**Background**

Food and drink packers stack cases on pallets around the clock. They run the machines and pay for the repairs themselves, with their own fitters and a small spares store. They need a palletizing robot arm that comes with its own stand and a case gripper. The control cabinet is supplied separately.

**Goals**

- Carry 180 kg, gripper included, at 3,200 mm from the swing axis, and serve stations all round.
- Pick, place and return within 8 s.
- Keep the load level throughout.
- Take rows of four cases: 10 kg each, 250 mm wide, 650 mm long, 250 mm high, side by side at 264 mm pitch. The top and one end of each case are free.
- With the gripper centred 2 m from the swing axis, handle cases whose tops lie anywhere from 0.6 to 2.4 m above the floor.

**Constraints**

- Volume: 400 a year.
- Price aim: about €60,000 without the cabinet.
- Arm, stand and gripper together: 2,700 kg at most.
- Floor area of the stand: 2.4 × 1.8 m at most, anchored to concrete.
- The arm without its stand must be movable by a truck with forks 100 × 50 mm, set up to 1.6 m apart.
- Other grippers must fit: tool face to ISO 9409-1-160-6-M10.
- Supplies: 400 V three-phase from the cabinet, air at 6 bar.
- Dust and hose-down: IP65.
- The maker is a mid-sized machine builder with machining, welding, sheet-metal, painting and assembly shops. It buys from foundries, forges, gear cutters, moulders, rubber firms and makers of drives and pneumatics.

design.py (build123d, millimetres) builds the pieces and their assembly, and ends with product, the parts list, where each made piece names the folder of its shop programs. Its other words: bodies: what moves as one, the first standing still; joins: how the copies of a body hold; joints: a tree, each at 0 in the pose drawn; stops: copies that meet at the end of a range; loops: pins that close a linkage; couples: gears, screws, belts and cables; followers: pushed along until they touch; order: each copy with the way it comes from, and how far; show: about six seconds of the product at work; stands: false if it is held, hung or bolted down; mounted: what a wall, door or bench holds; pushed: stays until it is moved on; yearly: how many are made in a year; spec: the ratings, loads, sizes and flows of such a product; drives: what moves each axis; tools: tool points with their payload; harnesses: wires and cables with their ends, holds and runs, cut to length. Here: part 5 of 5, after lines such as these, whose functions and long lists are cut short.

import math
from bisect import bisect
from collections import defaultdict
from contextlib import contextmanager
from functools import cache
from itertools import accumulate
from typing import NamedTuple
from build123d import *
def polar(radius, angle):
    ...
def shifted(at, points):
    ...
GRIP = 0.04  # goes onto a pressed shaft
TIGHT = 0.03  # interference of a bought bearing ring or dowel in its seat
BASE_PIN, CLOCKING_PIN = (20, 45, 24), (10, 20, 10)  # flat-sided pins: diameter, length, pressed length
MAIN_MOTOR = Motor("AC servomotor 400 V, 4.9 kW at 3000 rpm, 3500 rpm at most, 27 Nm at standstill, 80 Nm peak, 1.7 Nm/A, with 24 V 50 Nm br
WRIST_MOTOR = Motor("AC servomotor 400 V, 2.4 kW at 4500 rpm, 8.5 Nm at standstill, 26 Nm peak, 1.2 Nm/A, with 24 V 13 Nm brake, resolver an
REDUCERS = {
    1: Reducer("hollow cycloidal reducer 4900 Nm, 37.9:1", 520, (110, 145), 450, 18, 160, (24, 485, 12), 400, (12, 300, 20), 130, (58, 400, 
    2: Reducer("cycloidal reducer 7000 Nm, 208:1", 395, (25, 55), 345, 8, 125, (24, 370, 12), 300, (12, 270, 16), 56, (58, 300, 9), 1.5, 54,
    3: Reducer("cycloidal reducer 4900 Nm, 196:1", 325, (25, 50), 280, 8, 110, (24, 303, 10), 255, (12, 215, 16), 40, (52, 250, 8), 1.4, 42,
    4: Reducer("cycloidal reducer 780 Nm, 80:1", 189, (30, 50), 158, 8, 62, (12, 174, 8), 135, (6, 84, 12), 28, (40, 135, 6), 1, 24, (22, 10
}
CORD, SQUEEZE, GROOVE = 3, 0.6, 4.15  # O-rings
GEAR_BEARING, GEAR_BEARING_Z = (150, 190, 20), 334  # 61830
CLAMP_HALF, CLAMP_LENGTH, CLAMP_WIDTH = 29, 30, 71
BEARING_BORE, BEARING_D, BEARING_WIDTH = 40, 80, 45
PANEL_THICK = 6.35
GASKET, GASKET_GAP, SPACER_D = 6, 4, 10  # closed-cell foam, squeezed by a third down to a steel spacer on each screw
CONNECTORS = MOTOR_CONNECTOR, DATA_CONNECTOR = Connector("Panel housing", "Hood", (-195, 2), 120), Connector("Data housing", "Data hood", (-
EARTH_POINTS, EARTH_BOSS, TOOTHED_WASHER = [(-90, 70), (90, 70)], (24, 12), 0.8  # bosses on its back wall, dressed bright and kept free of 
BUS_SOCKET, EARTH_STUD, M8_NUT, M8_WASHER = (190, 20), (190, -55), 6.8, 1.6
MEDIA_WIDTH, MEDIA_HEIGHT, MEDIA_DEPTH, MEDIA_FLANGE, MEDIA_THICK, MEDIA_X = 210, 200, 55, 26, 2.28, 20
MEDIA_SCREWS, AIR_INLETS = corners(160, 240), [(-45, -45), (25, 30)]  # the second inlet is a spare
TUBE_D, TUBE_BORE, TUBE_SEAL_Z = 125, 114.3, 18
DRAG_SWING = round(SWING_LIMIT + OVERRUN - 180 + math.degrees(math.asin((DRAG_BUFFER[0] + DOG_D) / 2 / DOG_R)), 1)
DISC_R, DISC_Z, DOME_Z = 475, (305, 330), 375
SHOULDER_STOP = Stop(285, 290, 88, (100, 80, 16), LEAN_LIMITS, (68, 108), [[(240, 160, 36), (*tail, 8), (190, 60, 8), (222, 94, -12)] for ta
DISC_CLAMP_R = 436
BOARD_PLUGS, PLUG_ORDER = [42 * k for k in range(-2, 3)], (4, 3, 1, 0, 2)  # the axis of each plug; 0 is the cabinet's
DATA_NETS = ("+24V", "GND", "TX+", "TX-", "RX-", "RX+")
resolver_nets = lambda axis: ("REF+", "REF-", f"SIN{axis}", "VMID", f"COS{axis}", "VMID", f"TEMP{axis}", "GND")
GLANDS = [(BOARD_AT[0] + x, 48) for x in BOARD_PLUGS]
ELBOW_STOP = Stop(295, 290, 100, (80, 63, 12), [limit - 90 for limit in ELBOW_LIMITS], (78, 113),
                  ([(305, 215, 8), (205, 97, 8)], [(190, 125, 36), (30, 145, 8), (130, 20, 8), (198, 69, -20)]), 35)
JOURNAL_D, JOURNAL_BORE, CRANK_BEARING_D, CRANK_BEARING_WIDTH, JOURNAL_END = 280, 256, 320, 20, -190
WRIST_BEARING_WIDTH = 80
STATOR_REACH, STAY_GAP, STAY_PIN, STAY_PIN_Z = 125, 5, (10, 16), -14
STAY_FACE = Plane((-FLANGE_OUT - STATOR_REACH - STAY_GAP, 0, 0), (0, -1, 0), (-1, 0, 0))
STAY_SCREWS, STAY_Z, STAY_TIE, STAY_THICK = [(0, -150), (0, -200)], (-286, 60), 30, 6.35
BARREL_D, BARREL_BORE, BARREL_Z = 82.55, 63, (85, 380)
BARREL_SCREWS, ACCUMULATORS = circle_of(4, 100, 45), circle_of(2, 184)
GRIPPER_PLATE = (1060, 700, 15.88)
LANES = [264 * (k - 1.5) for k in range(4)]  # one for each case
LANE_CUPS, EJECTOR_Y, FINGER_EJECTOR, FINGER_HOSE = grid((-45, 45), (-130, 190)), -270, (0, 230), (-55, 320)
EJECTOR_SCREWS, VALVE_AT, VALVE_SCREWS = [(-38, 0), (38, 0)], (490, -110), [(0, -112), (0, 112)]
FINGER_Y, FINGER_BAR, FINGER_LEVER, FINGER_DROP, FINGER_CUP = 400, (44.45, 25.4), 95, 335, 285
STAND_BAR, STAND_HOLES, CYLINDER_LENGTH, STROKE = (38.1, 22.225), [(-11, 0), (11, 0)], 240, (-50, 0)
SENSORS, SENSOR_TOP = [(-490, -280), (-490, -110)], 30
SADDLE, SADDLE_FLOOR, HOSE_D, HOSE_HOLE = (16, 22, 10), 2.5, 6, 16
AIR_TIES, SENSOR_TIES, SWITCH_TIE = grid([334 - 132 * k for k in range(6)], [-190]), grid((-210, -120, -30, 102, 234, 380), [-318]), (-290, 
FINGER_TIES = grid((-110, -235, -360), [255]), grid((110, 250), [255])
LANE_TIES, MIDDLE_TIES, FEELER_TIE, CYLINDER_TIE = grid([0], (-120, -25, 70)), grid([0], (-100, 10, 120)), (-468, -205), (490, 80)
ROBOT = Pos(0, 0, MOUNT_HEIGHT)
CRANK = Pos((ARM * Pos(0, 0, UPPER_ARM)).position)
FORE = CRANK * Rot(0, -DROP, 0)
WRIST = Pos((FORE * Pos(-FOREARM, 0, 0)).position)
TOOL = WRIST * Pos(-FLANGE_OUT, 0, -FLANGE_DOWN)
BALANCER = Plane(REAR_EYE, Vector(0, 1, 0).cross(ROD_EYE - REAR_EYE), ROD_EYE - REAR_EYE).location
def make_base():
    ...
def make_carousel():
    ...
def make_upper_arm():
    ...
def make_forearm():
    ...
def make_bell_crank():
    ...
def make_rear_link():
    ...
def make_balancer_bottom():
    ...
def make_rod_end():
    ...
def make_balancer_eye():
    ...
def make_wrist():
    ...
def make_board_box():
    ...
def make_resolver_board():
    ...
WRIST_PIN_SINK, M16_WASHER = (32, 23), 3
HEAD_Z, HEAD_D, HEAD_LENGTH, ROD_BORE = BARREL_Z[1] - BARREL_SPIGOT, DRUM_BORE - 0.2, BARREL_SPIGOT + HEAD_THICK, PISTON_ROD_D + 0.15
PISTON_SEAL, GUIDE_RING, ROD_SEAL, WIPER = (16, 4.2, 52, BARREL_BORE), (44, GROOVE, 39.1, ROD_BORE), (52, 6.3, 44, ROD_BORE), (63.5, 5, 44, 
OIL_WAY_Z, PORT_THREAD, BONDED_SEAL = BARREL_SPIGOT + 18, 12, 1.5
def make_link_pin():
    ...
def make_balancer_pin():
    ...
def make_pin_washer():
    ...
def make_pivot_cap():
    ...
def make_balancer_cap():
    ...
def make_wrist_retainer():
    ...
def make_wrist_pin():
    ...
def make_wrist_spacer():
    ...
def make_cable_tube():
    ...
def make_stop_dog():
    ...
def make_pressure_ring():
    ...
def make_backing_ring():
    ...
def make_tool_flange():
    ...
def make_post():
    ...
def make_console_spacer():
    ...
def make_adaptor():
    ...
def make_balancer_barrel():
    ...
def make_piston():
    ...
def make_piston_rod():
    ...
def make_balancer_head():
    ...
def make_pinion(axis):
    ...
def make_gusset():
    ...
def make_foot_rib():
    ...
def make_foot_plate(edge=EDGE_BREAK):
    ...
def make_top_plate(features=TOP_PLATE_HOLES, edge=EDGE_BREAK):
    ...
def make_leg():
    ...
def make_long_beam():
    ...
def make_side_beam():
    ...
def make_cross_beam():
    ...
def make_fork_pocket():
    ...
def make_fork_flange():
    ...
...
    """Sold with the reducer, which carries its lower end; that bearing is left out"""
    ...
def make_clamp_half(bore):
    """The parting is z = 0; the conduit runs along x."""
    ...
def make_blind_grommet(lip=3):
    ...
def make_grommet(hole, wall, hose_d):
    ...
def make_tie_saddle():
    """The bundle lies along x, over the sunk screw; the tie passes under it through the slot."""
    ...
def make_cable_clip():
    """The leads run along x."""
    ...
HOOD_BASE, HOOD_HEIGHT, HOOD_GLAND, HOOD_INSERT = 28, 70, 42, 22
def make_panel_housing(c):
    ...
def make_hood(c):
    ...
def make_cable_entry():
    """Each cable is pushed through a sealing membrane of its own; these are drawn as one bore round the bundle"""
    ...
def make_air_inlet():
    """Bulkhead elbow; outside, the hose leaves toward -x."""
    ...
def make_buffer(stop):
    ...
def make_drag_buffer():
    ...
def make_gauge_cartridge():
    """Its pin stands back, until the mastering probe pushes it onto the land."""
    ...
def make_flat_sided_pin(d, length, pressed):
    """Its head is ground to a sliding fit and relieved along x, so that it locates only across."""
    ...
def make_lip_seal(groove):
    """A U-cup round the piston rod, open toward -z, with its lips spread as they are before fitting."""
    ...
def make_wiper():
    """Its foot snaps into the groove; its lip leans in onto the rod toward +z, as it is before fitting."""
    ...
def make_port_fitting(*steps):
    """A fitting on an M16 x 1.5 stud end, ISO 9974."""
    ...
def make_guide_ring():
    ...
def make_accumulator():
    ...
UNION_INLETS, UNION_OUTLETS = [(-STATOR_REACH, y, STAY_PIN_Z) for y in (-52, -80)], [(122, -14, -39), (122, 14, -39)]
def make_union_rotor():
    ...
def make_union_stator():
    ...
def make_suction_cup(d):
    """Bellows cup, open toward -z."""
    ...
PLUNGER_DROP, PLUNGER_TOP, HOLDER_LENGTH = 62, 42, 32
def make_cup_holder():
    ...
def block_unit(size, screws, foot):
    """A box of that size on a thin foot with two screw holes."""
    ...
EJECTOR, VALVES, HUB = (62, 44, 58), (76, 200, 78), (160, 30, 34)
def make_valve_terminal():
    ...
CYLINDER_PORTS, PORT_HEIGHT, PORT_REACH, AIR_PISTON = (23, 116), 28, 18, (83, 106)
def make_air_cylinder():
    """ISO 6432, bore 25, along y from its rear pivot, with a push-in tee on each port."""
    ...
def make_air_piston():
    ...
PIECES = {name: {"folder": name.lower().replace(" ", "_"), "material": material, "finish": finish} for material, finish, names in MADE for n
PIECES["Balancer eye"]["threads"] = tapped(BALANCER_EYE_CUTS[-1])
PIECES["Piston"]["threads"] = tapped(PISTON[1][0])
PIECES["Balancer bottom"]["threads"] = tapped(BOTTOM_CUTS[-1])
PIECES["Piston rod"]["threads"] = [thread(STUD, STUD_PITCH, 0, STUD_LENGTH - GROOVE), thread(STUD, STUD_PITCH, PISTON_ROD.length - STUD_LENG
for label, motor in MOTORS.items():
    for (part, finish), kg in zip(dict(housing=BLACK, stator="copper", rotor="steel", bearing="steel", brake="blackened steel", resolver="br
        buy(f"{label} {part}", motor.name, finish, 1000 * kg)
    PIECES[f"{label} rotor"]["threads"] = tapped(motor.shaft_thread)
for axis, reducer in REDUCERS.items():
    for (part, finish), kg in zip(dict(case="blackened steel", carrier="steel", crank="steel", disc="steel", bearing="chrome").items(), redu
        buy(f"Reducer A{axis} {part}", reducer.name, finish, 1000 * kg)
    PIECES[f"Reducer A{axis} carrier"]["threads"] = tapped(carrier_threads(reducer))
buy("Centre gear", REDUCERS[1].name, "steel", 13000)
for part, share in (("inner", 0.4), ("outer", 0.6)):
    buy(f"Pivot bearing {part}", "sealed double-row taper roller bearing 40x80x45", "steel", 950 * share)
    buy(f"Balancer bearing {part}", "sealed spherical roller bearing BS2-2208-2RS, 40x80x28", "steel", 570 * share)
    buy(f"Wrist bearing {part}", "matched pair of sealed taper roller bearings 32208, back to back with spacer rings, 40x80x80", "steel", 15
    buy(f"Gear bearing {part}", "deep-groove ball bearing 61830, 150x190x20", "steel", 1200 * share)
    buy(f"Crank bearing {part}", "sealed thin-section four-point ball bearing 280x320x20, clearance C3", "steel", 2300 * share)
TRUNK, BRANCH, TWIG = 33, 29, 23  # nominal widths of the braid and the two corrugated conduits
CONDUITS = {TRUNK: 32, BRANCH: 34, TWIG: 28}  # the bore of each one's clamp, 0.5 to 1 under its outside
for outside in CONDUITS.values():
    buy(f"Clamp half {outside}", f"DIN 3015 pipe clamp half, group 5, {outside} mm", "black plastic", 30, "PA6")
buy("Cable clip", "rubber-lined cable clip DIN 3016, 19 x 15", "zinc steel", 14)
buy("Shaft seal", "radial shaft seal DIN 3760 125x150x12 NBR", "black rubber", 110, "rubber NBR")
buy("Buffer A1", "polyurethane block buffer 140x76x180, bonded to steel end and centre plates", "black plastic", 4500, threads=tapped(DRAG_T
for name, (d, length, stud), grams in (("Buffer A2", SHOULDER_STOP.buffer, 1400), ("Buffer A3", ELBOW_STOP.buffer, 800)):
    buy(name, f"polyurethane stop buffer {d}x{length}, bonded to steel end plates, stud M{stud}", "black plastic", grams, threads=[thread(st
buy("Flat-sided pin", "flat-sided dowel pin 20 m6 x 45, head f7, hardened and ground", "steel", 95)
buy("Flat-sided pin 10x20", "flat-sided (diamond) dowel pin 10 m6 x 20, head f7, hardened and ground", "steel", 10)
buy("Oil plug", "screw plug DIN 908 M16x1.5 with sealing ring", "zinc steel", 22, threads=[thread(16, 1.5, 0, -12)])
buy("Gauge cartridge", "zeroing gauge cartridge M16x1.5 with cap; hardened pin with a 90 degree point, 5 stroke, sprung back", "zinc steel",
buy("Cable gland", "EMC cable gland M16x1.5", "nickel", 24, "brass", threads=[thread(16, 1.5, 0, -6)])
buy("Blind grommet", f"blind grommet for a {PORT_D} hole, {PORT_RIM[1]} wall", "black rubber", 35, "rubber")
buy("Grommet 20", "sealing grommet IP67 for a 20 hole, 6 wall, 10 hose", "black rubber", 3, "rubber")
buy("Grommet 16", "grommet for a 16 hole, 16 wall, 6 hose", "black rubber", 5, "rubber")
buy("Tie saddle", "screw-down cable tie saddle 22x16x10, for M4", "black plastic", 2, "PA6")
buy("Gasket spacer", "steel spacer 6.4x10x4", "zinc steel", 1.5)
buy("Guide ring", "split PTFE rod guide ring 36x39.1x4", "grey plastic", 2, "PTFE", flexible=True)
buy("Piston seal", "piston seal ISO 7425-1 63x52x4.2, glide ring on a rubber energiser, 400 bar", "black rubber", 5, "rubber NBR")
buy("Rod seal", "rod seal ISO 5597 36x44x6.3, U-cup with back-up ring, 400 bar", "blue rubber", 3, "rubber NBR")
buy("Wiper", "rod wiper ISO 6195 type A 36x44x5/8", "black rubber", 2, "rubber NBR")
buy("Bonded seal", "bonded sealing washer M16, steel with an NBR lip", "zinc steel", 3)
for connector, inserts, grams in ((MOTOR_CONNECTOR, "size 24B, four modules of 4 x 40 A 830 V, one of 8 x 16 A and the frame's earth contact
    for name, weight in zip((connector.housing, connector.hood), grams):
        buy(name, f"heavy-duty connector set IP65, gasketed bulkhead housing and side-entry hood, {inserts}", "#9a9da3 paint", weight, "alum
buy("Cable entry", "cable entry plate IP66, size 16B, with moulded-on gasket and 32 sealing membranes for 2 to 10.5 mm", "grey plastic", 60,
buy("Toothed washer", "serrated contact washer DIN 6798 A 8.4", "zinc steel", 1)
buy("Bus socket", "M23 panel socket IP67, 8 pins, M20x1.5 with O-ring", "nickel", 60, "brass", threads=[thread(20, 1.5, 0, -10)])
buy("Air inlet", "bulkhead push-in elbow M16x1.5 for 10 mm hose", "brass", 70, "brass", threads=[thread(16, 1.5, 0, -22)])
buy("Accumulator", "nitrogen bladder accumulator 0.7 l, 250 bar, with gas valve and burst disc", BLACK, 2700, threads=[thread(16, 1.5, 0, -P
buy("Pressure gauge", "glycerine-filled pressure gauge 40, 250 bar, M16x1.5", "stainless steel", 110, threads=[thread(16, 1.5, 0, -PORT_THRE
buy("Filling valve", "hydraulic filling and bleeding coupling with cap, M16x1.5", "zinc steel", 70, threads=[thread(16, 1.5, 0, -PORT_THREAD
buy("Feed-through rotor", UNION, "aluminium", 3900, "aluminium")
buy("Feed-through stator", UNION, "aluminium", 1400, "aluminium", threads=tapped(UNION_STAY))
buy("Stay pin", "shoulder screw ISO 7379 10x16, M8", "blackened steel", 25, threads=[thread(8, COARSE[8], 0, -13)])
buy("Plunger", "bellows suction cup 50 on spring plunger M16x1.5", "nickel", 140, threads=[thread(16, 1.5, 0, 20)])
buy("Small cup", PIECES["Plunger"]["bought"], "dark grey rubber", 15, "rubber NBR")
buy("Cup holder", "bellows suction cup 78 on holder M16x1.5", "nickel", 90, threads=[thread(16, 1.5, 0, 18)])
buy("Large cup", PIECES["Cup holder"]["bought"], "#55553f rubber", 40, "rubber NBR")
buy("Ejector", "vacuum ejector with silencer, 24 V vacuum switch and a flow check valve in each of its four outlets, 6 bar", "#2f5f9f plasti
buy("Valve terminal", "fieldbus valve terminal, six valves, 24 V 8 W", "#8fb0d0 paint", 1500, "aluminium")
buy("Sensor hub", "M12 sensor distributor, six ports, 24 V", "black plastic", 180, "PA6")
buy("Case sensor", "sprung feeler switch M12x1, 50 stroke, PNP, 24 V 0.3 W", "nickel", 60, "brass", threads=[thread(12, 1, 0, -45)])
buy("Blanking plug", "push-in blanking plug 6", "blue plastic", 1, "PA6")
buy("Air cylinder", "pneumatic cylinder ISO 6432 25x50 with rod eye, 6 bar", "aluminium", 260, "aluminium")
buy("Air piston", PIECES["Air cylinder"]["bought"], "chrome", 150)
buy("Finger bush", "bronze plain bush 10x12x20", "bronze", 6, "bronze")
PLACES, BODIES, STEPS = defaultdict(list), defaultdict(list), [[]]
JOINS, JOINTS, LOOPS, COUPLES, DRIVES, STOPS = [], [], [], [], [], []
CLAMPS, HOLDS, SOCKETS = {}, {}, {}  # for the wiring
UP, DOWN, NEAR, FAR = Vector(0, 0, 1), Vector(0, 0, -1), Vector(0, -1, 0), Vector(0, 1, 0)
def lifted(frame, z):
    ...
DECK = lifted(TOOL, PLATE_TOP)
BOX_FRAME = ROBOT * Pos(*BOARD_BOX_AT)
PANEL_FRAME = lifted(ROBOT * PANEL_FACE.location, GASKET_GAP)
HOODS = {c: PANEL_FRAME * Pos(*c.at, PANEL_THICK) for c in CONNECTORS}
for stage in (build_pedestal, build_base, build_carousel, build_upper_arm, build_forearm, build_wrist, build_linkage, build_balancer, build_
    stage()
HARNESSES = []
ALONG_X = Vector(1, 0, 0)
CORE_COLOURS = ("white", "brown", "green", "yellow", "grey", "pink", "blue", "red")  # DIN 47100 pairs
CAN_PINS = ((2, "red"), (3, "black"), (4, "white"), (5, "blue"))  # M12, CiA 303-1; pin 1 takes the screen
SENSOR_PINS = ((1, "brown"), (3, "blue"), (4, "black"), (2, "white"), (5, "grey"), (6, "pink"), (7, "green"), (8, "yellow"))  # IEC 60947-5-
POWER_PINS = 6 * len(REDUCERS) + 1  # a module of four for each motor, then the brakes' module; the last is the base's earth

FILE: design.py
BUS_NETS = ("TOOL_24V", "TOOL_0V", "CAN_H", "CAN_L")


def led(frame, *points):
    return [(frame * Pos(*point)).position for point in points]


def end(copy, by, frame, at, out, **more):
    return {"on": copy, "by": by, "at": led(frame, at)[0], "out": out, **more}


def covered(width, *via):
    return {"via": via, "cover": f"conduit {width}"}


def braided(*via):
    return {"via": via, "cover": "braid"}


def hose(start, stop, d=HOSE_D, colour="blue"):
    return {"kind": f"{colour} PU hose", "d": d, "from": start, "to": stop}


def signal_cable(start, stop, nets, amps=0.1, pins=tuple(enumerate(CORE_COLOURS, 1))):
    cores = [[net, str(pin), str(pin), colour, amps if k < 2 else 0.05] for k, (net, (pin, colour)) in enumerate(zip(nets, pins))]
    return {"kind": f"{len(nets)}x0.25 screened robot cable", "from": start, "to": stop, "cores": cores}


def motor_cores(axis):
    """Phases, earth and brake pair of a motor, each core as (net, pin in the hood, pin at the motor, colour, amps)."""
    (amps, brake_amps), module, pair = (7, 0.7) if axis == 4 else (16, 1.2), 4 * (axis - 1), 4 * len(REDUCERS) + 2 * (axis - 1)
    phases = [(f"{name}{axis}", str(module + k), pin, colour, amps) for k, (name, pin, colour) in enumerate(zip("UVW", "126", ("black", "brown", "grey")), 1)]
    brake = [(f"BRAKE{axis}{sign}", str(pair + k), pin, colour, brake_amps) for k, (sign, pin, colour) in enumerate(zip("+-", "45", ("red", "white")), 1)]
    return phases, ("PE", str(module + 4), "3", "green-yellow", 0), brake


def motor_wiring(axis):
    """Screened phases, and plain wires for earth and brake. Single cores bear twice the twist that a jacketed motor cable does.
    They are potted into the motor's plug; the screens are bonded to its shell and to the panel housing."""
    (phases, earth, brake), section = motor_cores(axis), 1.5 if axis == 4 else 4
    cables = [{"kind": f"1x{section} screened robot cable 600 V", "from": "power", "to": f"m{axis}", "cores": [core]} for core in phases]
    return cables, [[net, f"power.{hood_pin}", f"m{axis}.{motor_pin}", f"{mm2} mm2 flex {colour}", amps] for (net, hood_pin, motor_pin, colour, amps), mm2 in zip([earth, *brake], (section, 1.5, 1.5))]


def motor_lead():
    cores = [("PE", str(POWER_PINS), str(POWER_PINS), "green-yellow 6 mm2", 0)]
    for axis in REDUCERS:
        phases, earth, brake = motor_cores(axis)
        for group, section in (([*phases, earth], 2.5 if axis == 4 else 6), (brake, 0.75)):
            cores += [(net, pin, pin, f"{colour} {section} mm2", amps) for net, pin, _, colour, amps in group]
    return {"kind": "13x6+4x2.5+8x0.75 screened dark grey motor cable 600 V", "d": 24, "from": "a", "to": "b", "cores": cores}


def lead(name, start, stop, length, points, cable, **more):
    """A harness of one cable or hose, in a free bow from end to end."""
    HARNESSES.append({"name": name, "ends": {"a": start, "b": stop}, "runs": [["a", length, *points, "b"]], "cables": [cable], **more})


def board_end(axis):
    """The plug on the resolver board and the gland under it."""
    k = PLUG_ORDER.index(axis)
    return ({f"j{axis}": {"board": "Resolver board-1", "ref": f"J{k + 1}", "out": FAR, "after": "@board box", "keyed": "each lead reaches only the socket over its gland", "fitted_in_place": True}},
            {f"g{axis}": {"by": f"Cable gland-{k + 1}", "at": led(BOX_FRAME, (*GLANDS[k], -7))[0], "along": UP, "after": "@board box"}})


def wire_robot():
    media = lifted(PANEL_FRAME * MEDIA_FRAME, MEDIA_DEPTH)
    contacts = {MOTOR_CONNECTOR: dict(by=f"heavy-duty {POWER_PINS}", amps=40), DATA_CONNECTOR: dict(by=f"heavy-duty {len(DATA_NETS)}", amps=10)}
    insert = lambda c: end("Connector plate-1", frame=HOODS[c], at=(0, 0, -HOOD_INSERT), out=FAR, drawn=f"{c.housing}-1", fitted_in_place=True, **contacts[c])
    ends = dict(SOCKETS)
    second, strap = ({name: ends.pop(name) for name in names} for names in (["r2"], ["stud", "bond"]))
    ends |= {"power": insert(MOTOR_CONNECTOR), "data": insert(DATA_CONNECTOR),
             "bus": end("Connector plate-1", "M23 8", PANEL_FRAME, (*BUS_SOCKET, PANEL_THICK - 10), FAR, drawn="Bus socket-1", fitted_in_place=True),
             "air": end("Air inlet-1", "fitting", media, (*AIR_INLETS[0], -22), FAR),
             "tool air": end("Feed-through stator-1", "fitting", TOOL, UNION_INLETS[1], -ALONG_X), "tool bus": end("Feed-through stator-1", "M12 5", TOOL, UNION_INLETS[0], -ALONG_X)}
    holds = HOLDS | {"tower": {"at": led(ROBOT, (382, -55, 540))[0], "along": DOWN},
                     "stay": {"tie": "Torque stay-1", "at": led(WRIST * STAY_FACE.location, (0, STAY_TIE, STAY_THICK + 7.5))[0], "along": NEAR}}
    for axis in (0, 1, 3, 4):
        plug, gland = board_end(axis)
        ends |= plug
        holds |= gland
    rim = lambda angle, level: led(ROBOT, (*polar(DISC_CLAMP_R, angle), DISC_Z[1] + CLAMP_HALF * level))[0]
    runs = [
        # In the junction box, and out under the base's floor, clear of the stop dog
        {"via": ["power", 300, *led(ROBOT, (-150, -480, 125), (-50, -470, 95)), "entry"], "cover": "ties"}, ["data", 260, *led(ROBOT, (-100, -495, 165), (-30, -470, 120)), "entry"],
        ["bus", 300, *led(ROBOT, (140, -490, 150), (45, -465, 105)), "entry"], ["air", 265, *led(PANEL_FRAME, (*on_panel(AIR_INLETS)[0], -10)), "entry"], braided("entry", 114, "base"),
        ["power", 220, *led(ROBOT, (-170, -455, 160), (-105, -445, 165)), "earth"],
        # Up through axis 1, over motor 1 and down the tower: thin torsion cables for 320 degrees a metre or more, loose in a braid and
        # clamped untwisted at the axis's zero; it dips into the pedestal, so that 660 along the axis take 185 degrees each way, or 280 a metre
        braided("base", 1340, *led(ROBOT, (0, -110, -90), (0, 0, -30), (0, 0, 200), (0, 0, 450), (0, -20, 630), (90, -100, 750)), "top",
                340, *led(ROBOT, (290, -85, 730), (355, -55, 640)), "tower"),
        braided("top", 300, *led(ROBOT, (290, -108, 752), (335, -108, 690)), "m1"), ["top", 230, *led(ROBOT, (100, -112, 745), (62, -112, 700)), "r1"],
        # Round the carousel's rim to motor 2 and the board box
        covered(BRANCH, "tower", 405, *led(ROBOT, (385, -130, 432), (362, -200, 417), (325, -285, 417)), "upper1", 276, rim(-70, 3), "upper2"),
        braided("upper2", 520, *led(ROBOT, (-170, -400, 415), (-244, -310, 480), (-244, -279, 580)), "m2"),
        *[[clamp_name, length, f"g{axis}", 86, f"j{axis}"] for clamp_name, length, axis in (("upper2", 195, 0), ("upper2", 228, 1), ("disc3", 245, 3), ("disc3", 220, 4))],
        # Up the back of the upper arm, across axes 2 and 3
        covered(BRANCH, "tower", 438, *led(ROBOT, (388, -110, 400), (362, -200, 362), (325, -285, 359)), "disc1", 276, rim(-70, 1), "disc2", 399, rim(-114, 1), "disc3", 368, rim(-164, 1), "disc4",
                398, *led(ROBOT, (-395, 210, 362), (-340, 310, 430)), "riser", 625, *led(ROBOT, (-350, 400, 830)), "arm1", 458, "arm2",
                655, *led(CRANK, (-20, 440, -80)), "elbow"),
        # Down the forearm's far flank, under it and past the crank to motor 3
        covered(TWIG, "elbow", 485, *led(FORE, (-270, 325, 225), (-360, 200, 200), (-398, 130, 115)), "motor3"),
        braided("motor3", 275, *led(FORE, (-395, 108, -20), (-355, 35, -68)), "clip"),
        braided("clip", 310, *led(FORE, (-255, -135, -100), (-195, -212, -106)), "m3"), ["clip", 360, *led(FORE, (-255, -135, -100), (-195, -226, -106)), "r3"],
        # Under the forearm to motor 4 and the tool
        covered(TWIG, "elbow", 530, *led(FORE, (-290, 340, 200), (-400, 225, 135), (-465, 135, 76)), "fore1",
                335, *led(FORE, (-630, 114, 30), (-690, 75, -25), (-740, 20, -42)), "fore2", 275, "fore3", 700, *led(WRIST, (190, 20, -70), (60, 90, -135), (-60, 129, -115)), "wrist"),
        braided("wrist", 410, *led(WRIST, (-330, 135, -88), (-405, 105, -30)), "m4"), ["wrist", 415, *led(WRIST, (-320, 140, -70), (-400, 110, 10)), "r4"],
        ["wrist", 345, *led(WRIST, (-280, 115, -75), (-370, 70, -20)), "stay"],
        ["stay", 740, *led(WRIST, (-500, -80, 30), (-610, -80, -110), (-560, -80, -255)), "tool air"],
        ["stay", 450, *led(WRIST, (-450, -60, 10), (-490, -52, -130), (-475, -52, -250)), "tool bus"],
    ]
    motor_cables, motor_wires = zip(*map(motor_wiring, REDUCERS))
    cables = [*sum(motor_cables, []), *[signal_cable(f"j{axis}", f"r{axis}", resolver_nets(axis)) for axis in (1, 3, 4)],
              signal_cable("data", "j0", DATA_NETS, 0.5), signal_cable("bus", "tool bus", BUS_NETS, 0.5, CAN_PINS), hose("air", "tool air", 10, "black")]
    HARNESSES.append({"name": "Robot", "after": HOLDS["wrist"]["by"], "ends": ends, "holds": holds, "runs": runs, "cables": cables,
                      "wires": [*sum(motor_wires, []), ["PE", f"power.{POWER_PINS}", "earth.1", "6 mm2 flex green-yellow"]]})
    HARNESSES.append({"name": "Bonding strap", "after": SOCKETS["bond"]["on"], "ends": strap, "wires": [["PE", "stud.1", "bond.1", "16 mm2 flex green-yellow"]],
                      "runs": [["stud", 260, *led(ROBOT, (120, -520, 100), (90, -470, 160)), "bond"]]})
    plug, gland = board_end(2)
    HARNESSES.append({"name": "Resolver 2", "after": "@board box", "ends": second | plug, "holds": gland, "cables": [signal_cable("j2", "r2", resolver_nets(2))],
                      "runs": [["r2", 440, *led(ROBOT, (-235, -310, 560), (-180, -300, 460), (-110, -305, 430), (-70, -350, 455)), "g2", 86, "j2"]]})

    # From the cabinet and the air main, across the pedestal's front
    hood = lambda c: end(f"{c.housing}-1", frame=HOODS[c], at=(0, -c.gland_end, HOOD_BASE + HOOD_GLAND), out=DOWN, drawn=f"{c.hood}-1", **contacts[c])
    away = lambda at, out: {"by": "open", "at": led(ROBOT, at)[0], "out": out}
    front = lambda *points: led(ROBOT, *[(x, -625, z) for x, z in points])
    lead("Motor lead", hood(MOTOR_CONNECTOR), away((870, -460, -11), -ALONG_X), 1520, front((-205, -100), (-150, -245), (0, -298), (210, -230), (400, -70)) + led(ROBOT, (550, -595, 0)), motor_lead())
    lead("Data lead", hood(DATA_CONNECTOR), away((-700, -540, -18), Vector(0.8, -0.6, 0)), 740, led(ROBOT, (-175, -650, -50), (-300, -645, -100), (-460, -622, -32), (-585, -594, -17)),
         {"kind": "grey data cable", "d": 14, "from": "a", "to": "b", "amps": 0.5})
    lead("Bus lead", end("Bus socket-1", "M23 8", PANEL_FRAME, (*BUS_SOCKET, PANEL_THICK + 26), NEAR, exit=DOWN), away((340, -582, -20), -ALONG_X), 285,
         led(ROBOT, (205, -605, 50), (260, -588, -8)), signal_cable("a", "b", BUS_NETS, 0.5, CAN_PINS))
    lead("Air lead", end("Air inlet-1", "fitting", media, (AIR_INLETS[0][0] - 34, AIR_INLETS[0][1], 24), DOWN), away((-760, -530, -20), Vector(0.8, -0.6, 0)), 1005,
         led(ROBOT, (25, -620, -45), (-100, -608, -122), (-270, -608, -80), (-480, -608, -6), (-640, -602, -10)), hose("a", "b", 10, "black"))


def tied(name, places, bundles):
    """Ties on the saddles at these places, each round a bundle of those diameters."""
    across = lambda sizes: math.hypot(*sizes) * (1.2 if sizes[1:] else 1)
    return {f"{name}{k}": {"tie": f"Tie saddle-{list(SADDLE_ANGLES).index(at) + 1}", "at": led(DECK, (*at, SADDLE[2] + across(sizes) / 2))[0], "along": Vector(polar(1, SADDLE_ANGLES[at]))}
            for k, (at, sizes) in enumerate(zip(places, bundles), 1)}


def from_tie_to_tie(name, places):
    return [f"{name}1", *[word for k, span in enumerate(zip(places, places[1:]), 2) for word in (math.dist(*span), f"{name}{k}")]]


def loom(name, ends, holds, runs, cables, **more):
    HARNESSES.append({"name": name, "ends": ends, "holds": holds, "runs": runs, "cables": cables, **more})


def wire_gripper():
    deck = lambda *points: led(DECK, *points)
    hoses = lambda *counts: [[HOSE_D] * count for count in counts]
    valve = lambda x, y, z, out, by="fitting": end("Valve terminal-1", by, DECK, (VALVE_AT[0] + x, VALVE_AT[1] + y, z), out)
    hub = lambda k, by="M12 4": end("Sensor hub-1", by, DECK, (hub_port(k), HUB_AT[1], HUB[2]), UP, keyed="numbered sleeves")
    hub_port = lambda k: HUB_AT[0] + 23 * (3 - k)
    ejector = lambda n, x, y, z, out, by="fitting": end(f"Ejector-{n}", by, DECK, (EJECTORS[n - 1][0] + x, EJECTORS[n - 1][1] + y, z), out)
    outlet = lambda n, k: ejector(n, 14 * k - 21, 0, EJECTOR[2], UP)
    switch = lambda n: ejector(n, -EJECTOR[0] / 2, -8, 36, -ALONG_X, "M8 4")
    feeler = lambda k: end(f"Case sensor-{k}", "lead", DECK, (*SENSORS[k - 1], SENSOR_TOP), UP)
    port = lambda n, y, side: end(f"Air cylinder-{n}", "fitting", DECK, (LANES[n - 1] + side * PORT_REACH, STAND_Y + y, STAND_HEIGHT + PORT_HEIGHT), side * ALONG_X)
    sensor_cable = lambda *signals, ends="ab": signal_cable(*ends, (*BUS_NETS[:2], *signals), pins=SENSOR_PINS)
    lead("Tool air", end("Feed-through rotor-1", "fitting", TOOL, UNION_OUTLETS[0], ALONG_X), valve(0, -80, VALVES[2], UP), 480, deck((350, -120, 200)), hose("a", "b", 10, "black"))
    lead("Tool bus", end("Feed-through rotor-1", "M12 5", TOOL, UNION_OUTLETS[1], ALONG_X), valve(0, 80, VALVES[2], UP, "M12 5"), 385, deck((380, -15, 215)), signal_cable("a", "b", BUS_NETS, 0.5, CAN_PINS))

    # Sensors: the trunk runs along the front, and takes the leads of vacuum switches 3 and 4 along
    over_hub = lambda k: deck((hub_port(k) + 45 + 5 * k, HUB_AT[1], 120 + 10 * k))
    loom("Sensor trunk", {"a": hub(0, "M12 8"), "b": valve(0, -VALVES[1] / 2, 22, NEAR, "M12 8"), "s3": switch(3), "h3": hub(2), "s4": switch(4), "h4": hub(1)},
         tied("t", SENSOR_TIES, [[6.8] + [4.8] * leads for leads in (2, 2, 2, 1, 1, 0)]),
         [["a", 265, *over_hub(0), *from_tie_to_tie("t", SENSOR_TIES), 145, "b"], ["h4", 275, *over_hub(1), "t1"], ["h3", 310, *over_hub(2), "t1"], ["t3", 120, "s3"], ["t5", 120, "s4"]],
         [sensor_cable("CASE1", "CASE2", *[f"VACUUM{n + 1}" for n in range(len(LANES))]), *[sensor_cable(f"VACUUM{n}", ends=(f"s{n}", f"h{n}")) for n in (3, 4)]])
    lead("Vacuum switch 1", switch(1), hub(4), 190, deck((LANES[0] - 85, EJECTOR_Y - 5, 75), (hub_port(4), HUB_AT[1] + 20, 125)), sensor_cable("VACUUM1"))
    loom("Vacuum switch 2", {"a": switch(2), "b": hub(3)}, tied("t", [SWITCH_TIE], [[4.8]]), [["a", 110, "t1", 255, *deck((-350, -300, 80), (-395, -310, 130)), "b"]], [sensor_cable("VACUUM2")])
    lead("Case sensor 1", feeler(1), hub(6), 205, deck((-495, -305, 125)), sensor_cable("CASE1"))
    loom("Case sensor 2", {"a": feeler(2), "b": hub(5)}, tied("t", [FEELER_TIE], [[4.8]]), [["a", 195, "t1", 250, *deck((-468, -255, 80), (-470, -295, 135)), "b"]], [sensor_cable("CASE2")])

    # Air to the ejectors: one bundle behind them, and a branch between the posts to the fingers' ejector
    inlets = {f"e{n}": ejector(n, 0, side * EJECTOR[1] / 2, 20, side * FAR) for n, side in enumerate((1, 1, 1, 1, -1), 1)}
    valves = {f"v{n}": valve(-VALVES[0] / 2, -40 - 12 * (n % 5), 20, -ALONG_X) for n in range(1, 6)}
    lead("Ejector air 4", valves.pop("v4"), inlets.pop("e4"), 86, deck((LANES[3] + 18, -210, 20)), hose("a", "b"))
    loom("Ejector air", valves | inlets, tied("t", AIR_TIES, hoses(4, 4, 3, 2, 1, 1)) | tied("m", MIDDLE_TIES, hoses(1, 1, 1)),
         [*[[name, length, "t1"] for name, length in zip(valves, (130, 125, 125, 135))], from_tie_to_tie("t", AIR_TIES), *[[f"t{8 - 2 * n}", 105, f"e{n}"] for n in (1, 2, 3)],
          ["t3", 130, *from_tie_to_tie("m", MIDDLE_TIES), 92, "e5"]],
         [hose(*pair) for pair in zip(valves, inlets)])

    # Vacuum: two short bows to a lane's front cups, and a tied pair to its rear ones
    for n, lane in enumerate(LANES, 1):
        cups = [end(f"Plunger-{len(LANE_CUPS) * (n - 1) + k}", "fitting", DECK, (lane + x, y, PLUNGER_TOP - GRIPPER_PLATE[2]), UP) for k, (x, y) in enumerate(LANE_CUPS, 1)]
        for k, (x, y) in list(enumerate(LANE_CUPS))[::2]:
            lead(f"Vacuum {n}.{k + 1}", outlet(n, 3 * (x > 0)), cups[k], 215, deck((lane + 0.7 * x, (EJECTOR_Y + y) / 2, 100)), hose("a", "b"), after=f"Ejector-{n}")
        loom(f"Vacuum {n} rear", {"a": outlet(n, 1), "b": cups[1], "c": outlet(n, 2), "d": cups[3]}, tied("t", shifted((lane, 0), LANE_TIES), hoses(2, 2, 2)),
             [*[[name, 220, "t1"] for name in "ac"], from_tie_to_tie("t", LANE_TIES), *[["t3", 185, name] for name in "bd"]], [hose("a", "b"), hose("c", "d")], after=f"Ejector-{n}")

    # The fingers' vacuum: over the plate to a grommet, and from there in a free bow to the cup
    grommet = lambda n: {f"g{n}": {"by": f"Grommet 16-{n}", "at": deck((LANES[n - 1] + FINGER_HOSE[0], FINGER_HOSE[1], -GRIPPER_PLATE[2] / 2))[0], "along": DOWN}}
    finger = lambda n: {f"a{n}": outlet(5, n - 1), f"b{n}": end(f"Cup holder-{n}", "fitting", TOOL, (LANES[n - 1], FINGER_Y - FINGER_BAR[1] / 2 - 20, PIVOT_Z - FINGER_CUP + 26), UP)}
    to_cup = lambda n: [*deck((LANES[n - 1] + FINGER_HOSE[0] - math.copysign(20, LANES[n - 1]), FINGER_HOSE[1] - 18, 45)), f"g{n}", 335, *deck((LANES[n - 1] - 95, 410, -130)), f"b{n}"]
    front, rear = FINGER_TIES
    loom("Finger vacuum 1 and 2", finger(1) | finger(2), tied("t", front, hoses(2, 1, 1)) | grommet(1) | grommet(2),
         [["a1", 170, *from_tie_to_tie("t", front), 170, *to_cup(1)], ["a2", 185, "t1", 160, *to_cup(2)]], [hose("a1", "b1"), hose("a2", "b2")])
    loom("Finger vacuum 3", finger(3), grommet(3), [["a3", 200, *to_cup(3)]], [hose("a3", "b3")])
    loom("Finger vacuum 4", finger(4), tied("t", rear, hoses(1, 1)) | grommet(4), [["a4", 170, *from_tie_to_tie("t", rear), 170, *to_cup(4)]], [hose("a4", "b4")])

    # Air to the cylinders: a tied pair to the first, and short bows from one to the next
    ends = {f"{name}{k}": place for k, y in enumerate(CYLINDER_PORTS) for name, place in (("a", valve(24 * k - 12, VALVES[1] / 2, 40, FAR)), ("b", port(len(LANES), y, 1)))}
    loom("Cylinder air 4", ends, tied("t", [CYLINDER_TIE], hoses(2)), [[f"a{k}", 100, "t1", length, f"b{k}"] for k, length in enumerate((215, 290))], [hose("a0", "b0"), hose("a1", "b1")])
    for n, pair in enumerate(zip(LANES, LANES[1:]), 1):
        for k, y in enumerate(CYLINDER_PORTS, 1):
            lead(f"Cylinder air {n}.{k}", port(n + 1, y, -1), port(n, y, 1), 240, deck((sum(pair) / 2, STAND_Y + y, 110)), hose("a", "b"))


wire_robot()
wire_gripper()


def copies(piece, shape):
    return [place * shape for place in PLACES[piece]]


if __name__ == "__main__":
    assembly = Compound(children=[
        *copies("Foot plate", make_foot_plate()),  # Foot plate
        *copies("Leg", make_leg()),  # Leg
        *copies("Foot rib", make_foot_rib()),  # Foot rib
        *copies("Long beam", make_long_beam()),  # Long beam
        *copies("Side beam", make_side_beam()),  # Side beam
        *copies("Gusset", make_gusset()),  # Gusset
        *copies("Cross beam", make_cross_beam()),  # Cross beam
        *copies("Top plate", make_top_plate()),  # Top plate
        *copies("Base", make_base()),  # Base
        *copies("Fork pocket", make_fork_pocket()),  # Fork pocket
        *copies("Fork flange", make_fork_flange()),  # Fork flange
        *copies("Cable tube", make_cable_tube()),  # Cable tube
        *copies("Drag ring", make_drag_ring()),  # Drag ring
        *copies("Carousel", make_carousel()),  # Carousel
        *copies("Stop dog", make_stop_dog()),  # Stop dog
        *copies("Console spacer", make_console_spacer()),  # Console spacer
        *copies("Pinion A1", make_pinion(1)),  # Pinion A1
        *copies("Upper arm", make_upper_arm()),  # Upper arm
        *copies("Pinion A2", make_pinion(2)),  # Pinion A2
        *copies("Riser bracket", make_riser_bracket()),  # Riser bracket
        *copies("Forearm", make_forearm()),  # Forearm

        *copies("Wrist retainer", make_wrist_retainer()),  # Wrist retainer
        *copies("Backing ring", make_backing_ring()),  # Backing ring
        *copies("Bell crank", make_bell_crank()),  # Bell crank
        *copies("Crank retainer", make_crank_retainer()),  # Crank retainer
        *copies("Clamp ring", make_clamp_ring()),  # Clamp ring
        *copies("Pinion A3", make_pinion(3)),  # Pinion A3
        *copies("Elbow bracket", make_elbow_bracket()),  # Elbow bracket
        *copies("Wrist spacer", make_wrist_spacer()),  # Wrist spacer
        *copies("Wrist", make_wrist()),  # Wrist
        *copies("Tool flange", make_tool_flange()),  # Tool flange
        *copies("Pressure ring", make_pressure_ring()),  # Pressure ring
        *copies("Pinion A4", make_pinion(4)),  # Pinion A4
        *copies("Wrist pin", make_wrist_pin()),  # Wrist pin
        *copies("Link pin", make_link_pin()),  # Link pin
        *copies("Rear link", make_rear_link()),  # Rear link
        *copies("Pin washer", make_pin_washer()),  # Pin washer
        *copies("Pivot cap", make_pivot_cap()),  # Pivot cap
        *copies("Balancer cap", make_balancer_cap()),  # Balancer cap
        *copies("Tie rod", make_tie_rod()),  # Tie rod
        *copies("Rod end", make_rod_end()),  # Rod end
        *copies("Balancer pin", make_balancer_pin()),  # Balancer pin
        *copies("Balancer bottom", make_balancer_bottom()),  # Balancer bottom
        *copies("Balancer barrel", make_balancer_barrel()),  # Balancer barrel
        *copies("Piston rod", make_piston_rod()),  # Piston rod
        *copies("Piston", make_piston()),  # Piston
        *copies("Balancer head", make_balancer_head()),  # Balancer head
        *copies("Balancer eye", make_balancer_eye()),  # Balancer eye
        *copies("Drum", make_drum()),  # Drum
        *copies("Drum ring", make_drum_ring()),  # Drum ring
        *copies("Drum lid", make_drum_lid()),  # Drum lid
        *copies("Torque stay", make_torque_stay()),  # Torque stay
        *copies("Adaptor", make_adaptor()),  # Adaptor
        *copies("Post", make_post()),  # Post
        *copies("Gripper plate", make_gripper_plate()),  # Gripper plate
        *copies("Finger", make_finger()),  # Finger
        *copies("Finger fork", make_finger_fork()),  # Finger fork
        *copies("Cylinder stand", make_cylinder_stand()),  # Cylinder stand
        *copies("Board box", make_board_box()),  # Board box
        *copies("Resolver board", make_resolver_board()),  # Resolver board
        *copies("Console", make_console()),  # Console
        *copies("Connector gasket", make_connector_gasket()),  # Connector gasket
        *copies("Connector plate", make_connector_plate()),  # Connector plate
        *copies("Media panel", make_media_panel()),  # Media panel
        *copies("Box gasket", make_box_gasket()),  # Box gasket
        *copies("Box lid", make_box_lid()),  # Box lid
        *copies("Rear guard", make_rear_guard()),  # Rear guard
        *copies("Buffer A1", make_drag_buffer()),  # Buffer A1
        *copies("Buffer A2", make_buffer(SHOULDER_STOP)),  # Buffer A2
        *copies("Buffer A3", make_buffer(ELBOW_STOP)),  # Buffer A3
        *copies("Flat-sided pin", make_flat_sided_pin(*BASE_PIN)),  # Flat-sided pin
        *copies("Flat-sided pin 10x20", make_flat_sided_pin(*CLOCKING_PIN)),  # Flat-sided pin 10x20
        *copies("Gear bearing inner", make_race(*GEAR_BEARING, 171, True)),  # Gear bearing inner
        *copies("Gear bearing outer", make_race(*GEAR_BEARING, 171, False)),  # Gear bearing outer
        *copies("Reducer A1 case", make_reducer_case(REDUCERS[1])),  # Reducer A1 case
        *copies("Reducer A1 carrier", make_reducer_carrier(REDUCERS[1])),  # Reducer A1 carrier
        *copies("Reducer A1 bearing", make_reducer_bearing(REDUCERS[1])),  # Reducer A1 bearing
        *copies("Reducer A1 crank", make_reducer_crank(REDUCERS[1])),  # Reducer A1 crank
        *copies("Reducer A1 disc", make_reducer_disc(REDUCERS[1])),  # Reducer A1 disc
        *copies("Centre gear", make_centre_gear()),  # Centre gear
        *copies("Shaft seal", stack((150.3, 12), bore=TUBE_D)),  # Shaft seal
        *copies("Oil plug", with_socket(stack((16, 12), (21, 3), z=-12), 3, 8, 7)),  # Oil plug
        *copies("Main motor housing", make_motor_housing(MAIN_MOTOR)),  # Main motor housing
        *copies("Main motor stator", make_motor_stator(MAIN_MOTOR)),  # Main motor stator
        *copies("Main motor brake", make_motor_brake(MAIN_MOTOR)),  # Main motor brake
        *copies("Main motor resolver", make_motor_resolver(MAIN_MOTOR)),  # Main motor resolver
        *copies("Main motor rotor", make_motor_rotor(MAIN_MOTOR)),  # Main motor rotor
        *copies("Main motor bearing", make_motor_bearing(MAIN_MOTOR)),  # Main motor bearing
        *copies("Main motor socket", make_motor_socket()),  # Main motor socket
        *copies("Gauge cartridge", make_gauge_cartridge()),  # Gauge cartridge
        *copies("Reducer A2 case", make_reducer_case(REDUCERS[2])),  # Reducer A2 case
        *copies("Reducer A2 carrier", make_reducer_carrier(REDUCERS[2])),  # Reducer A2 carrier
        *copies("Reducer A2 bearing", make_reducer_bearing(REDUCERS[2])),  # Reducer A2 bearing
        *copies("Reducer A2 crank", make_reducer_crank(REDUCERS[2])),  # Reducer A2 crank
        *copies("Reducer A2 disc", make_reducer_disc(REDUCERS[2])),  # Reducer A2 disc
        *copies("Reducer A3 case", make_reducer_case(REDUCERS[3])),  # Reducer A3 case
        *copies("Reducer A3 carrier", make_reducer_carrier(REDUCERS[3])),  # Reducer A3 carrier
        *copies("Reducer A3 bearing", make_reducer_bearing(REDUCERS[3])),  # Reducer A3 bearing
        *copies("Reducer A3 crank", make_reducer_crank(REDUCERS[3])),  # Reducer A3 crank
        *copies("Reducer A3 disc", make_reducer_disc(REDUCERS[3])),  # Reducer A3 disc
        *copies("Blind grommet", make_blind_grommet()),  # Blind grommet
        *copies("Pivot bearing inner", make_race(BEARING_BORE, BEARING_D, BEARING_WIDTH, 58, True)),  # Pivot bearing inner
        *copies("Pivot bearing outer", make_race(BEARING_BORE, BEARING_D, BEARING_WIDTH, 58, False)),  # Pivot bearing outer
        *copies("Balancer bearing inner", make_swivel_race(True)),  # Balancer bearing inner
        *copies("Balancer bearing outer", make_swivel_race(False)),  # Balancer bearing outer
        *copies("Wrist bearing inner", make_race(BEARING_BORE, BEARING_D, WRIST_BEARING_WIDTH, 58, True)),  # Wrist bearing inner
        *copies("Wrist bearing outer", make_race(BEARING_BORE, BEARING_D, WRIST_BEARING_WIDTH, 58, False)),  # Wrist bearing outer
        *copies("Crank bearing inner", make_race(JOURNAL_D, CRANK_BEARING_D, CRANK_BEARING_WIDTH, 300, True)),  # Crank bearing inner
        *copies("Crank bearing outer", make_race(JOURNAL_D, CRANK_BEARING_D, CRANK_BEARING_WIDTH, 300, False)),  # Crank bearing outer
        *copies("Reducer A4 case", make_reducer_case(REDUCERS[4])),  # Reducer A4 case
        *copies("Reducer A4 carrier", make_reducer_carrier(REDUCERS[4])),  # Reducer A4 carrier
        *copies("Reducer A4 bearing", make_reducer_bearing(REDUCERS[4])),  # Reducer A4 bearing
        *copies("Reducer A4 crank", make_reducer_crank(REDUCERS[4])),  # Reducer A4 crank
        *copies("Reducer A4 disc", make_reducer_disc(REDUCERS[4])),  # Reducer A4 disc
        *copies("Wrist motor housing", make_motor_housing(WRIST_MOTOR)),  # Wrist motor housing
        *copies("Wrist motor stator", make_motor_stator(WRIST_MOTOR)),  # Wrist motor stator
        *copies("Wrist motor brake", make_motor_brake(WRIST_MOTOR)),  # Wrist motor brake
        *copies("Wrist motor resolver", make_motor_resolver(WRIST_MOTOR)),  # Wrist motor resolver
        *copies("Wrist motor rotor", make_motor_rotor(WRIST_MOTOR)),  # Wrist motor rotor
        *copies("Wrist motor bearing", make_motor_bearing(WRIST_MOTOR)),  # Wrist motor bearing
        *copies("Wrist motor socket", make_motor_socket()),  # Wrist motor socket
        *copies("Guide ring", make_guide_ring()),  # Guide ring
        *copies("Piston seal", stack((BARREL_BORE + 0.1, 3.2), bore=PISTON_SEAL[2] - 2 * SQUEEZE)),  # Piston seal
        *copies("Rod seal", make_lip_seal(ROD_SEAL)),  # Rod seal
        *copies("Wiper", make_wiper()),  # Wiper
        *copies("Bonded seal", stack((24, BONDED_SEAL), bore=16.1)),  # Bonded seal
        *copies("Pressure gauge", make_port_fitting((-22, 10), (42, 24))),  # Pressure gauge
        *copies("Filling valve", make_port_fitting((-22, 8), (14, 8), (20, 18))),  # Filling valve
        *copies("Accumulator", make_accumulator()),  # Accumulator
        *copies("Feed-through rotor", make_union_rotor()),  # Feed-through rotor
        *copies("Feed-through stator", make_union_stator()),  # Feed-through stator
        *copies("Stay pin", with_socket(stack((8, 13), STAY_PIN, (16, 7), z=-13), STAY_PIN[1] + 7, 5, 4)),  # Stay pin
        *copies("Plunger", stack((20, 10), (9, PLUNGER_DROP - 28), (16, 12), (-22, 6), (16, 20), (12, PLUNGER_TOP - 20), z=-PLUNGER_DROP, bore=4)),  # Plunger
        *copies("Small cup", make_suction_cup(50)),  # Small cup
        *copies("Ejector", block_unit(EJECTOR, EJECTOR_SCREWS, (90, EJECTOR[1]))),  # Ejector
        *copies("Valve terminal", make_valve_terminal()),  # Valve terminal
        *copies("Sensor hub", block_unit(HUB, HUB_SCREWS, (188, HUB[1]))),  # Sensor hub
        *copies("Case sensor", stack((10, 6), (6, 54), (12, 45), (-17, 4), (11, SENSOR_TOP - 4), z=-105)),  # Case sensor
        *copies("Blanking plug", stack((6 + TIGHT, 14), (9, 12), z=-14)),  # Blanking plug
        *copies("Finger bush", stack((12 + GRIP, 20), bore=HINGE_PIN + 0.05)),  # Finger bush
        *copies("Cup holder", make_cup_holder()),  # Cup holder
        *copies("Large cup", make_suction_cup(78)),  # Large cup
        *copies("Air cylinder", make_air_cylinder()),  # Air cylinder
        *copies("Air piston", make_air_piston()),  # Air piston
        *copies("Cable clip", make_cable_clip()),  # Cable clip
        *copies("Clamp half 32", make_clamp_half(CONDUITS[TRUNK])),  # Clamp half 32
        *copies("Clamp half 34", make_clamp_half(CONDUITS[BRANCH])),  # Clamp half 34
        *copies("Clamp half 28", make_clamp_half(CONDUITS[TWIG])),  # Clamp half 28
        *copies("Cable gland", stack((16, 6), (-20, 5), (16, 4), (-20, 11), z=-6, bore=6.8)),  # Cable gland
        *copies("Gasket spacer", stack((SPACER_D, GASKET_GAP), bore=6.4)),  # Gasket spacer
        *copies("Grommet 20", make_grommet(20, PANEL_THICK, 10)),  # Grommet 20
        *copies("Grommet 16", make_grommet(HOSE_HOLE, GRIPPER_PLATE[2], HOSE_D)),  # Grommet 16
        *copies("Tie saddle", make_tie_saddle()),  # Tie saddle
        *copies("Cable entry", make_cable_entry()),  # Cable entry
        *copies("Toothed washer", stack((15, TOOTHED_WASHER), bore=8.4)),  # Toothed washer
        *copies("Panel housing", make_panel_housing(MOTOR_CONNECTOR)),  # Panel housing
        *copies("Hood", make_hood(MOTOR_CONNECTOR)),  # Hood
        *copies("Data housing", make_panel_housing(DATA_CONNECTOR)),  # Data housing
        *copies("Data hood", make_hood(DATA_CONNECTOR)),  # Data hood
        *copies("Bus socket", stack((20, 10), (-27, 6), (23, 20), z=-10)),  # Bus socket
        *copies("Air inlet", make_air_inlet()),  # Air inlet
        *copies("Bolt M24x60", stack((24, 60), (-36, 15), z=-60)),  # Bolt M24x60
        *copies("Dowel 8x40", stack((8, 40))),  # Dowel 8x40
        *copies("Dowel 8x55", stack((8, 55))),  # Dowel 8x55
        *copies("Dowel 10x40", stack((10, 40))),  # Dowel 10x40
        *copies("Dowel 10x70", stack((10, 70))),  # Dowel 10x70
        *copies("Dowel 20x45", stack((20, 45))),  # Dowel 20x45
        *copies("Nut M6", stack((-10, 5.2), bore=6)),  # Nut M6
        *copies("Nut M8", stack((-13, M8_NUT), bore=8)),  # Nut M8
        *copies("Nut M10", stack((-16, 8.4), bore=10)),  # Nut M10
        *copies("Nut M16x1.5", stack((-24, 8), bore=16)),  # Nut M16x1.5
        *copies("O-ring 31", make_o_ring(31)),  # O-ring 31
        *copies("O-ring 58", make_o_ring(58)),  # O-ring 58
        *copies("O-ring 100", make_o_ring(100)),  # O-ring 100
        *copies("O-ring 104", make_o_ring(104)),  # O-ring 104
        *copies("O-ring 120", make_o_ring(120)),  # O-ring 120
        *copies("O-ring 153", make_o_ring(153)),  # O-ring 153
        *copies("O-ring 170", make_o_ring(170)),  # O-ring 170
        *copies("O-ring 174", make_o_ring(174)),  # O-ring 174
        *copies("O-ring 240", make_o_ring(240)),  # O-ring 240
        *copies("O-ring 275", make_o_ring(275)),  # O-ring 275
        *copies("O-ring 340", make_o_ring(340)),  # O-ring 340
        *copies("O-ring 445", make_o_ring(445)),  # O-ring 445
        *copies("Screw M3x8", make_screw(3, 8)),  # Screw M3x8
        *copies("Screw M4x10", make_screw(4, 10)),  # Screw M4x10
        *copies("Screw M5x8", make_screw(5, 8)),  # Screw M5x8
        *copies("Screw M5x16", make_screw(5, 16)),  # Screw M5x16
        *copies("Screw M5x20", make_screw(5, 20)),  # Screw M5x20
        *copies("Screw M5x25", make_screw(5, 25)),  # Screw M5x25
        *copies("Screw M6x12", make_screw(6, 12)),  # Screw M6x12
        *copies("Screw M6x16", make_screw(6, 16)),  # Screw M6x16
        *copies("Screw M6x20", make_screw(6, 20)),  # Screw M6x20
        *copies("Screw M6x30", make_screw(6, 30)),  # Screw M6x30
        *copies("Screw M6x70", make_screw(6, 70)),  # Screw M6x70
        *copies("Screw M6x130", make_screw(6, 130)),  # Screw M6x130
        *copies("Screw M8x12", make_screw(8, 12)),  # Screw M8x12
        *copies("Screw M8x16", make_screw(8, 16)),  # Screw M8x16
        *copies("Screw M8x20", make_screw(8, 20)),  # Screw M8x20
        *copies("Screw M8x30", make_screw(8, 30)),  # Screw M8x30
        *copies("Screw M8x35", make_screw(8, 35)),  # Screw M8x35
        *copies("Screw M8x50", make_screw(8, 50)),  # Screw M8x50
        *copies("Screw M8x100", make_screw(8, 100)),  # Screw M8x100
        *copies("Screw M8x160", make_screw(8, 160)),  # Screw M8x160
        *copies("Screw M10x45", make_screw(10, 45)),  # Screw M10x45
        *copies("Screw M10x80", make_screw(10, 80)),  # Screw M10x80
        *copies("Screw M12x25", make_screw(12, 25)),  # Screw M12x25
        *copies("Screw M12x35", make_screw(12, 35)),  # Screw M12x35
        *copies("Screw M12x45", make_screw(12, 45)),  # Screw M12x45
        *copies("Screw M12x50", make_screw(12, 50)),  # Screw M12x50
        *copies("Screw M12x55", make_screw(12, 55)),  # Screw M12x55
        *copies("Screw M12x60", make_screw(12, 60)),  # Screw M12x60
        *copies("Screw M12x110", make_screw(12, 110)),  # Screw M12x110
        *copies("Screw M12x180", make_screw(12, 180)),  # Screw M12x180
        *copies("Screw M12x240", make_screw(12, 240)),  # Screw M12x240
        *copies("Screw M16x70", make_screw(16, 70)),  # Screw M16x70
        *copies("Screw M16x140", make_screw(16, 140)),  # Screw M16x140
        *copies("Screw M16x200", make_screw(16, 200)),  # Screw M16x200
        *copies("Screw M20x65", make_screw(20, 65)),  # Screw M20x65
        *copies("Washer M8", stack((16, M8_WASHER), bore=8.4)),  # Washer M8
        *copies("Washer M16", stack((30, M16_WASHER), bore=17)),  # Washer M16
        *copies("Stud M10x375", stack((10, 375), z=-375)),  # Stud M10x375
    ])

PEDESTAL_KG, GRIPPER_KG = 1050, 60
OIL_BAR = 170  # in the balancer, with the arm level
CLOSED, OPEN = ({f"grip {n}": stroke for n in range(1, len(LANES) + 1)} for stroke in STROKE[::-1])  # a finger closes onto its cylinder's end, and holds its case by suction without pushing it
product = {
    "name": "Four-axis palletizing robot on a pedestal, with vacuum case gripper",
    "yearly": 400,
    "pieces": PIECES,
    "bodies": BODIES,
    "joins": JOINS,
    "joints": JOINTS,
    "loops": LOOPS,
    "couples": COUPLES,
    "followers": [{"joint": "trailing stop", "between": ["Buffer A1-1", "Stop dog-1"], "pushed": True}],
    # The axes are stopped by the controller; their buffers stand a degree beyond the ends of travel
    "stops": [{"joint": "trailing stop", "at": side * DRAG_SWING, "between": ["Buffer A1-1", "Base-1"]} for side in (-1, 1)] + STOPS,
    "drives": DRIVES,
    # The robot's rating, gripper included. This gripper's cups carry four cases of about 10 kg
    "tools": [{"on": "Tool flange-1", "at": TOOL.position, "payload_kg": 180}],
    "harnesses": HARNESSES,
    "order": STEPS[0],
    "stands": False,
    "mounted": [f"Foot plate-{n}" for n in range(1, 5)],
    "show": [
        {"move": {"A2": 42, "A3": 8, **OPEN}, "seconds": 1.2},
        {"move": CLOSED, "seconds": 0.4},
        {"move": {"A2": -8, "A3": 10}, "seconds": 0.9},
        {"move": {"A1": -100, "A2": 30, "A3": -30, "A4": 180}, "seconds": 1.4},
        {"move": {"A2": 58, "A3": -28}, "seconds": 0.8},
        {"move": OPEN, "seconds": 0.4},
        {"move": {"A1": 0, "A2": 0, "A3": 0, "A4": 0, **CLOSED}, "seconds": 1.6},
    ],
    "spec": {"grams": 1000 * (1200 + PEDESTAL_KG + GRIPPER_KG), "volts": 400, "ip": 65, "mates": [["Tool flange-1", "PCD 160"]], "loads": [{"in": "Balancer barrel-1", "bar": OIL_BAR}],
             "flows": [{"of": "oil", "bar": OIL_BAR, "in": led(BALANCER, (25, 0, HEAD_Z - 5))[0], "out": led(BALANCER, (*at, HEAD_Z + OIL_WAY_Z))[0]} for at in ACCUMULATORS]},
}
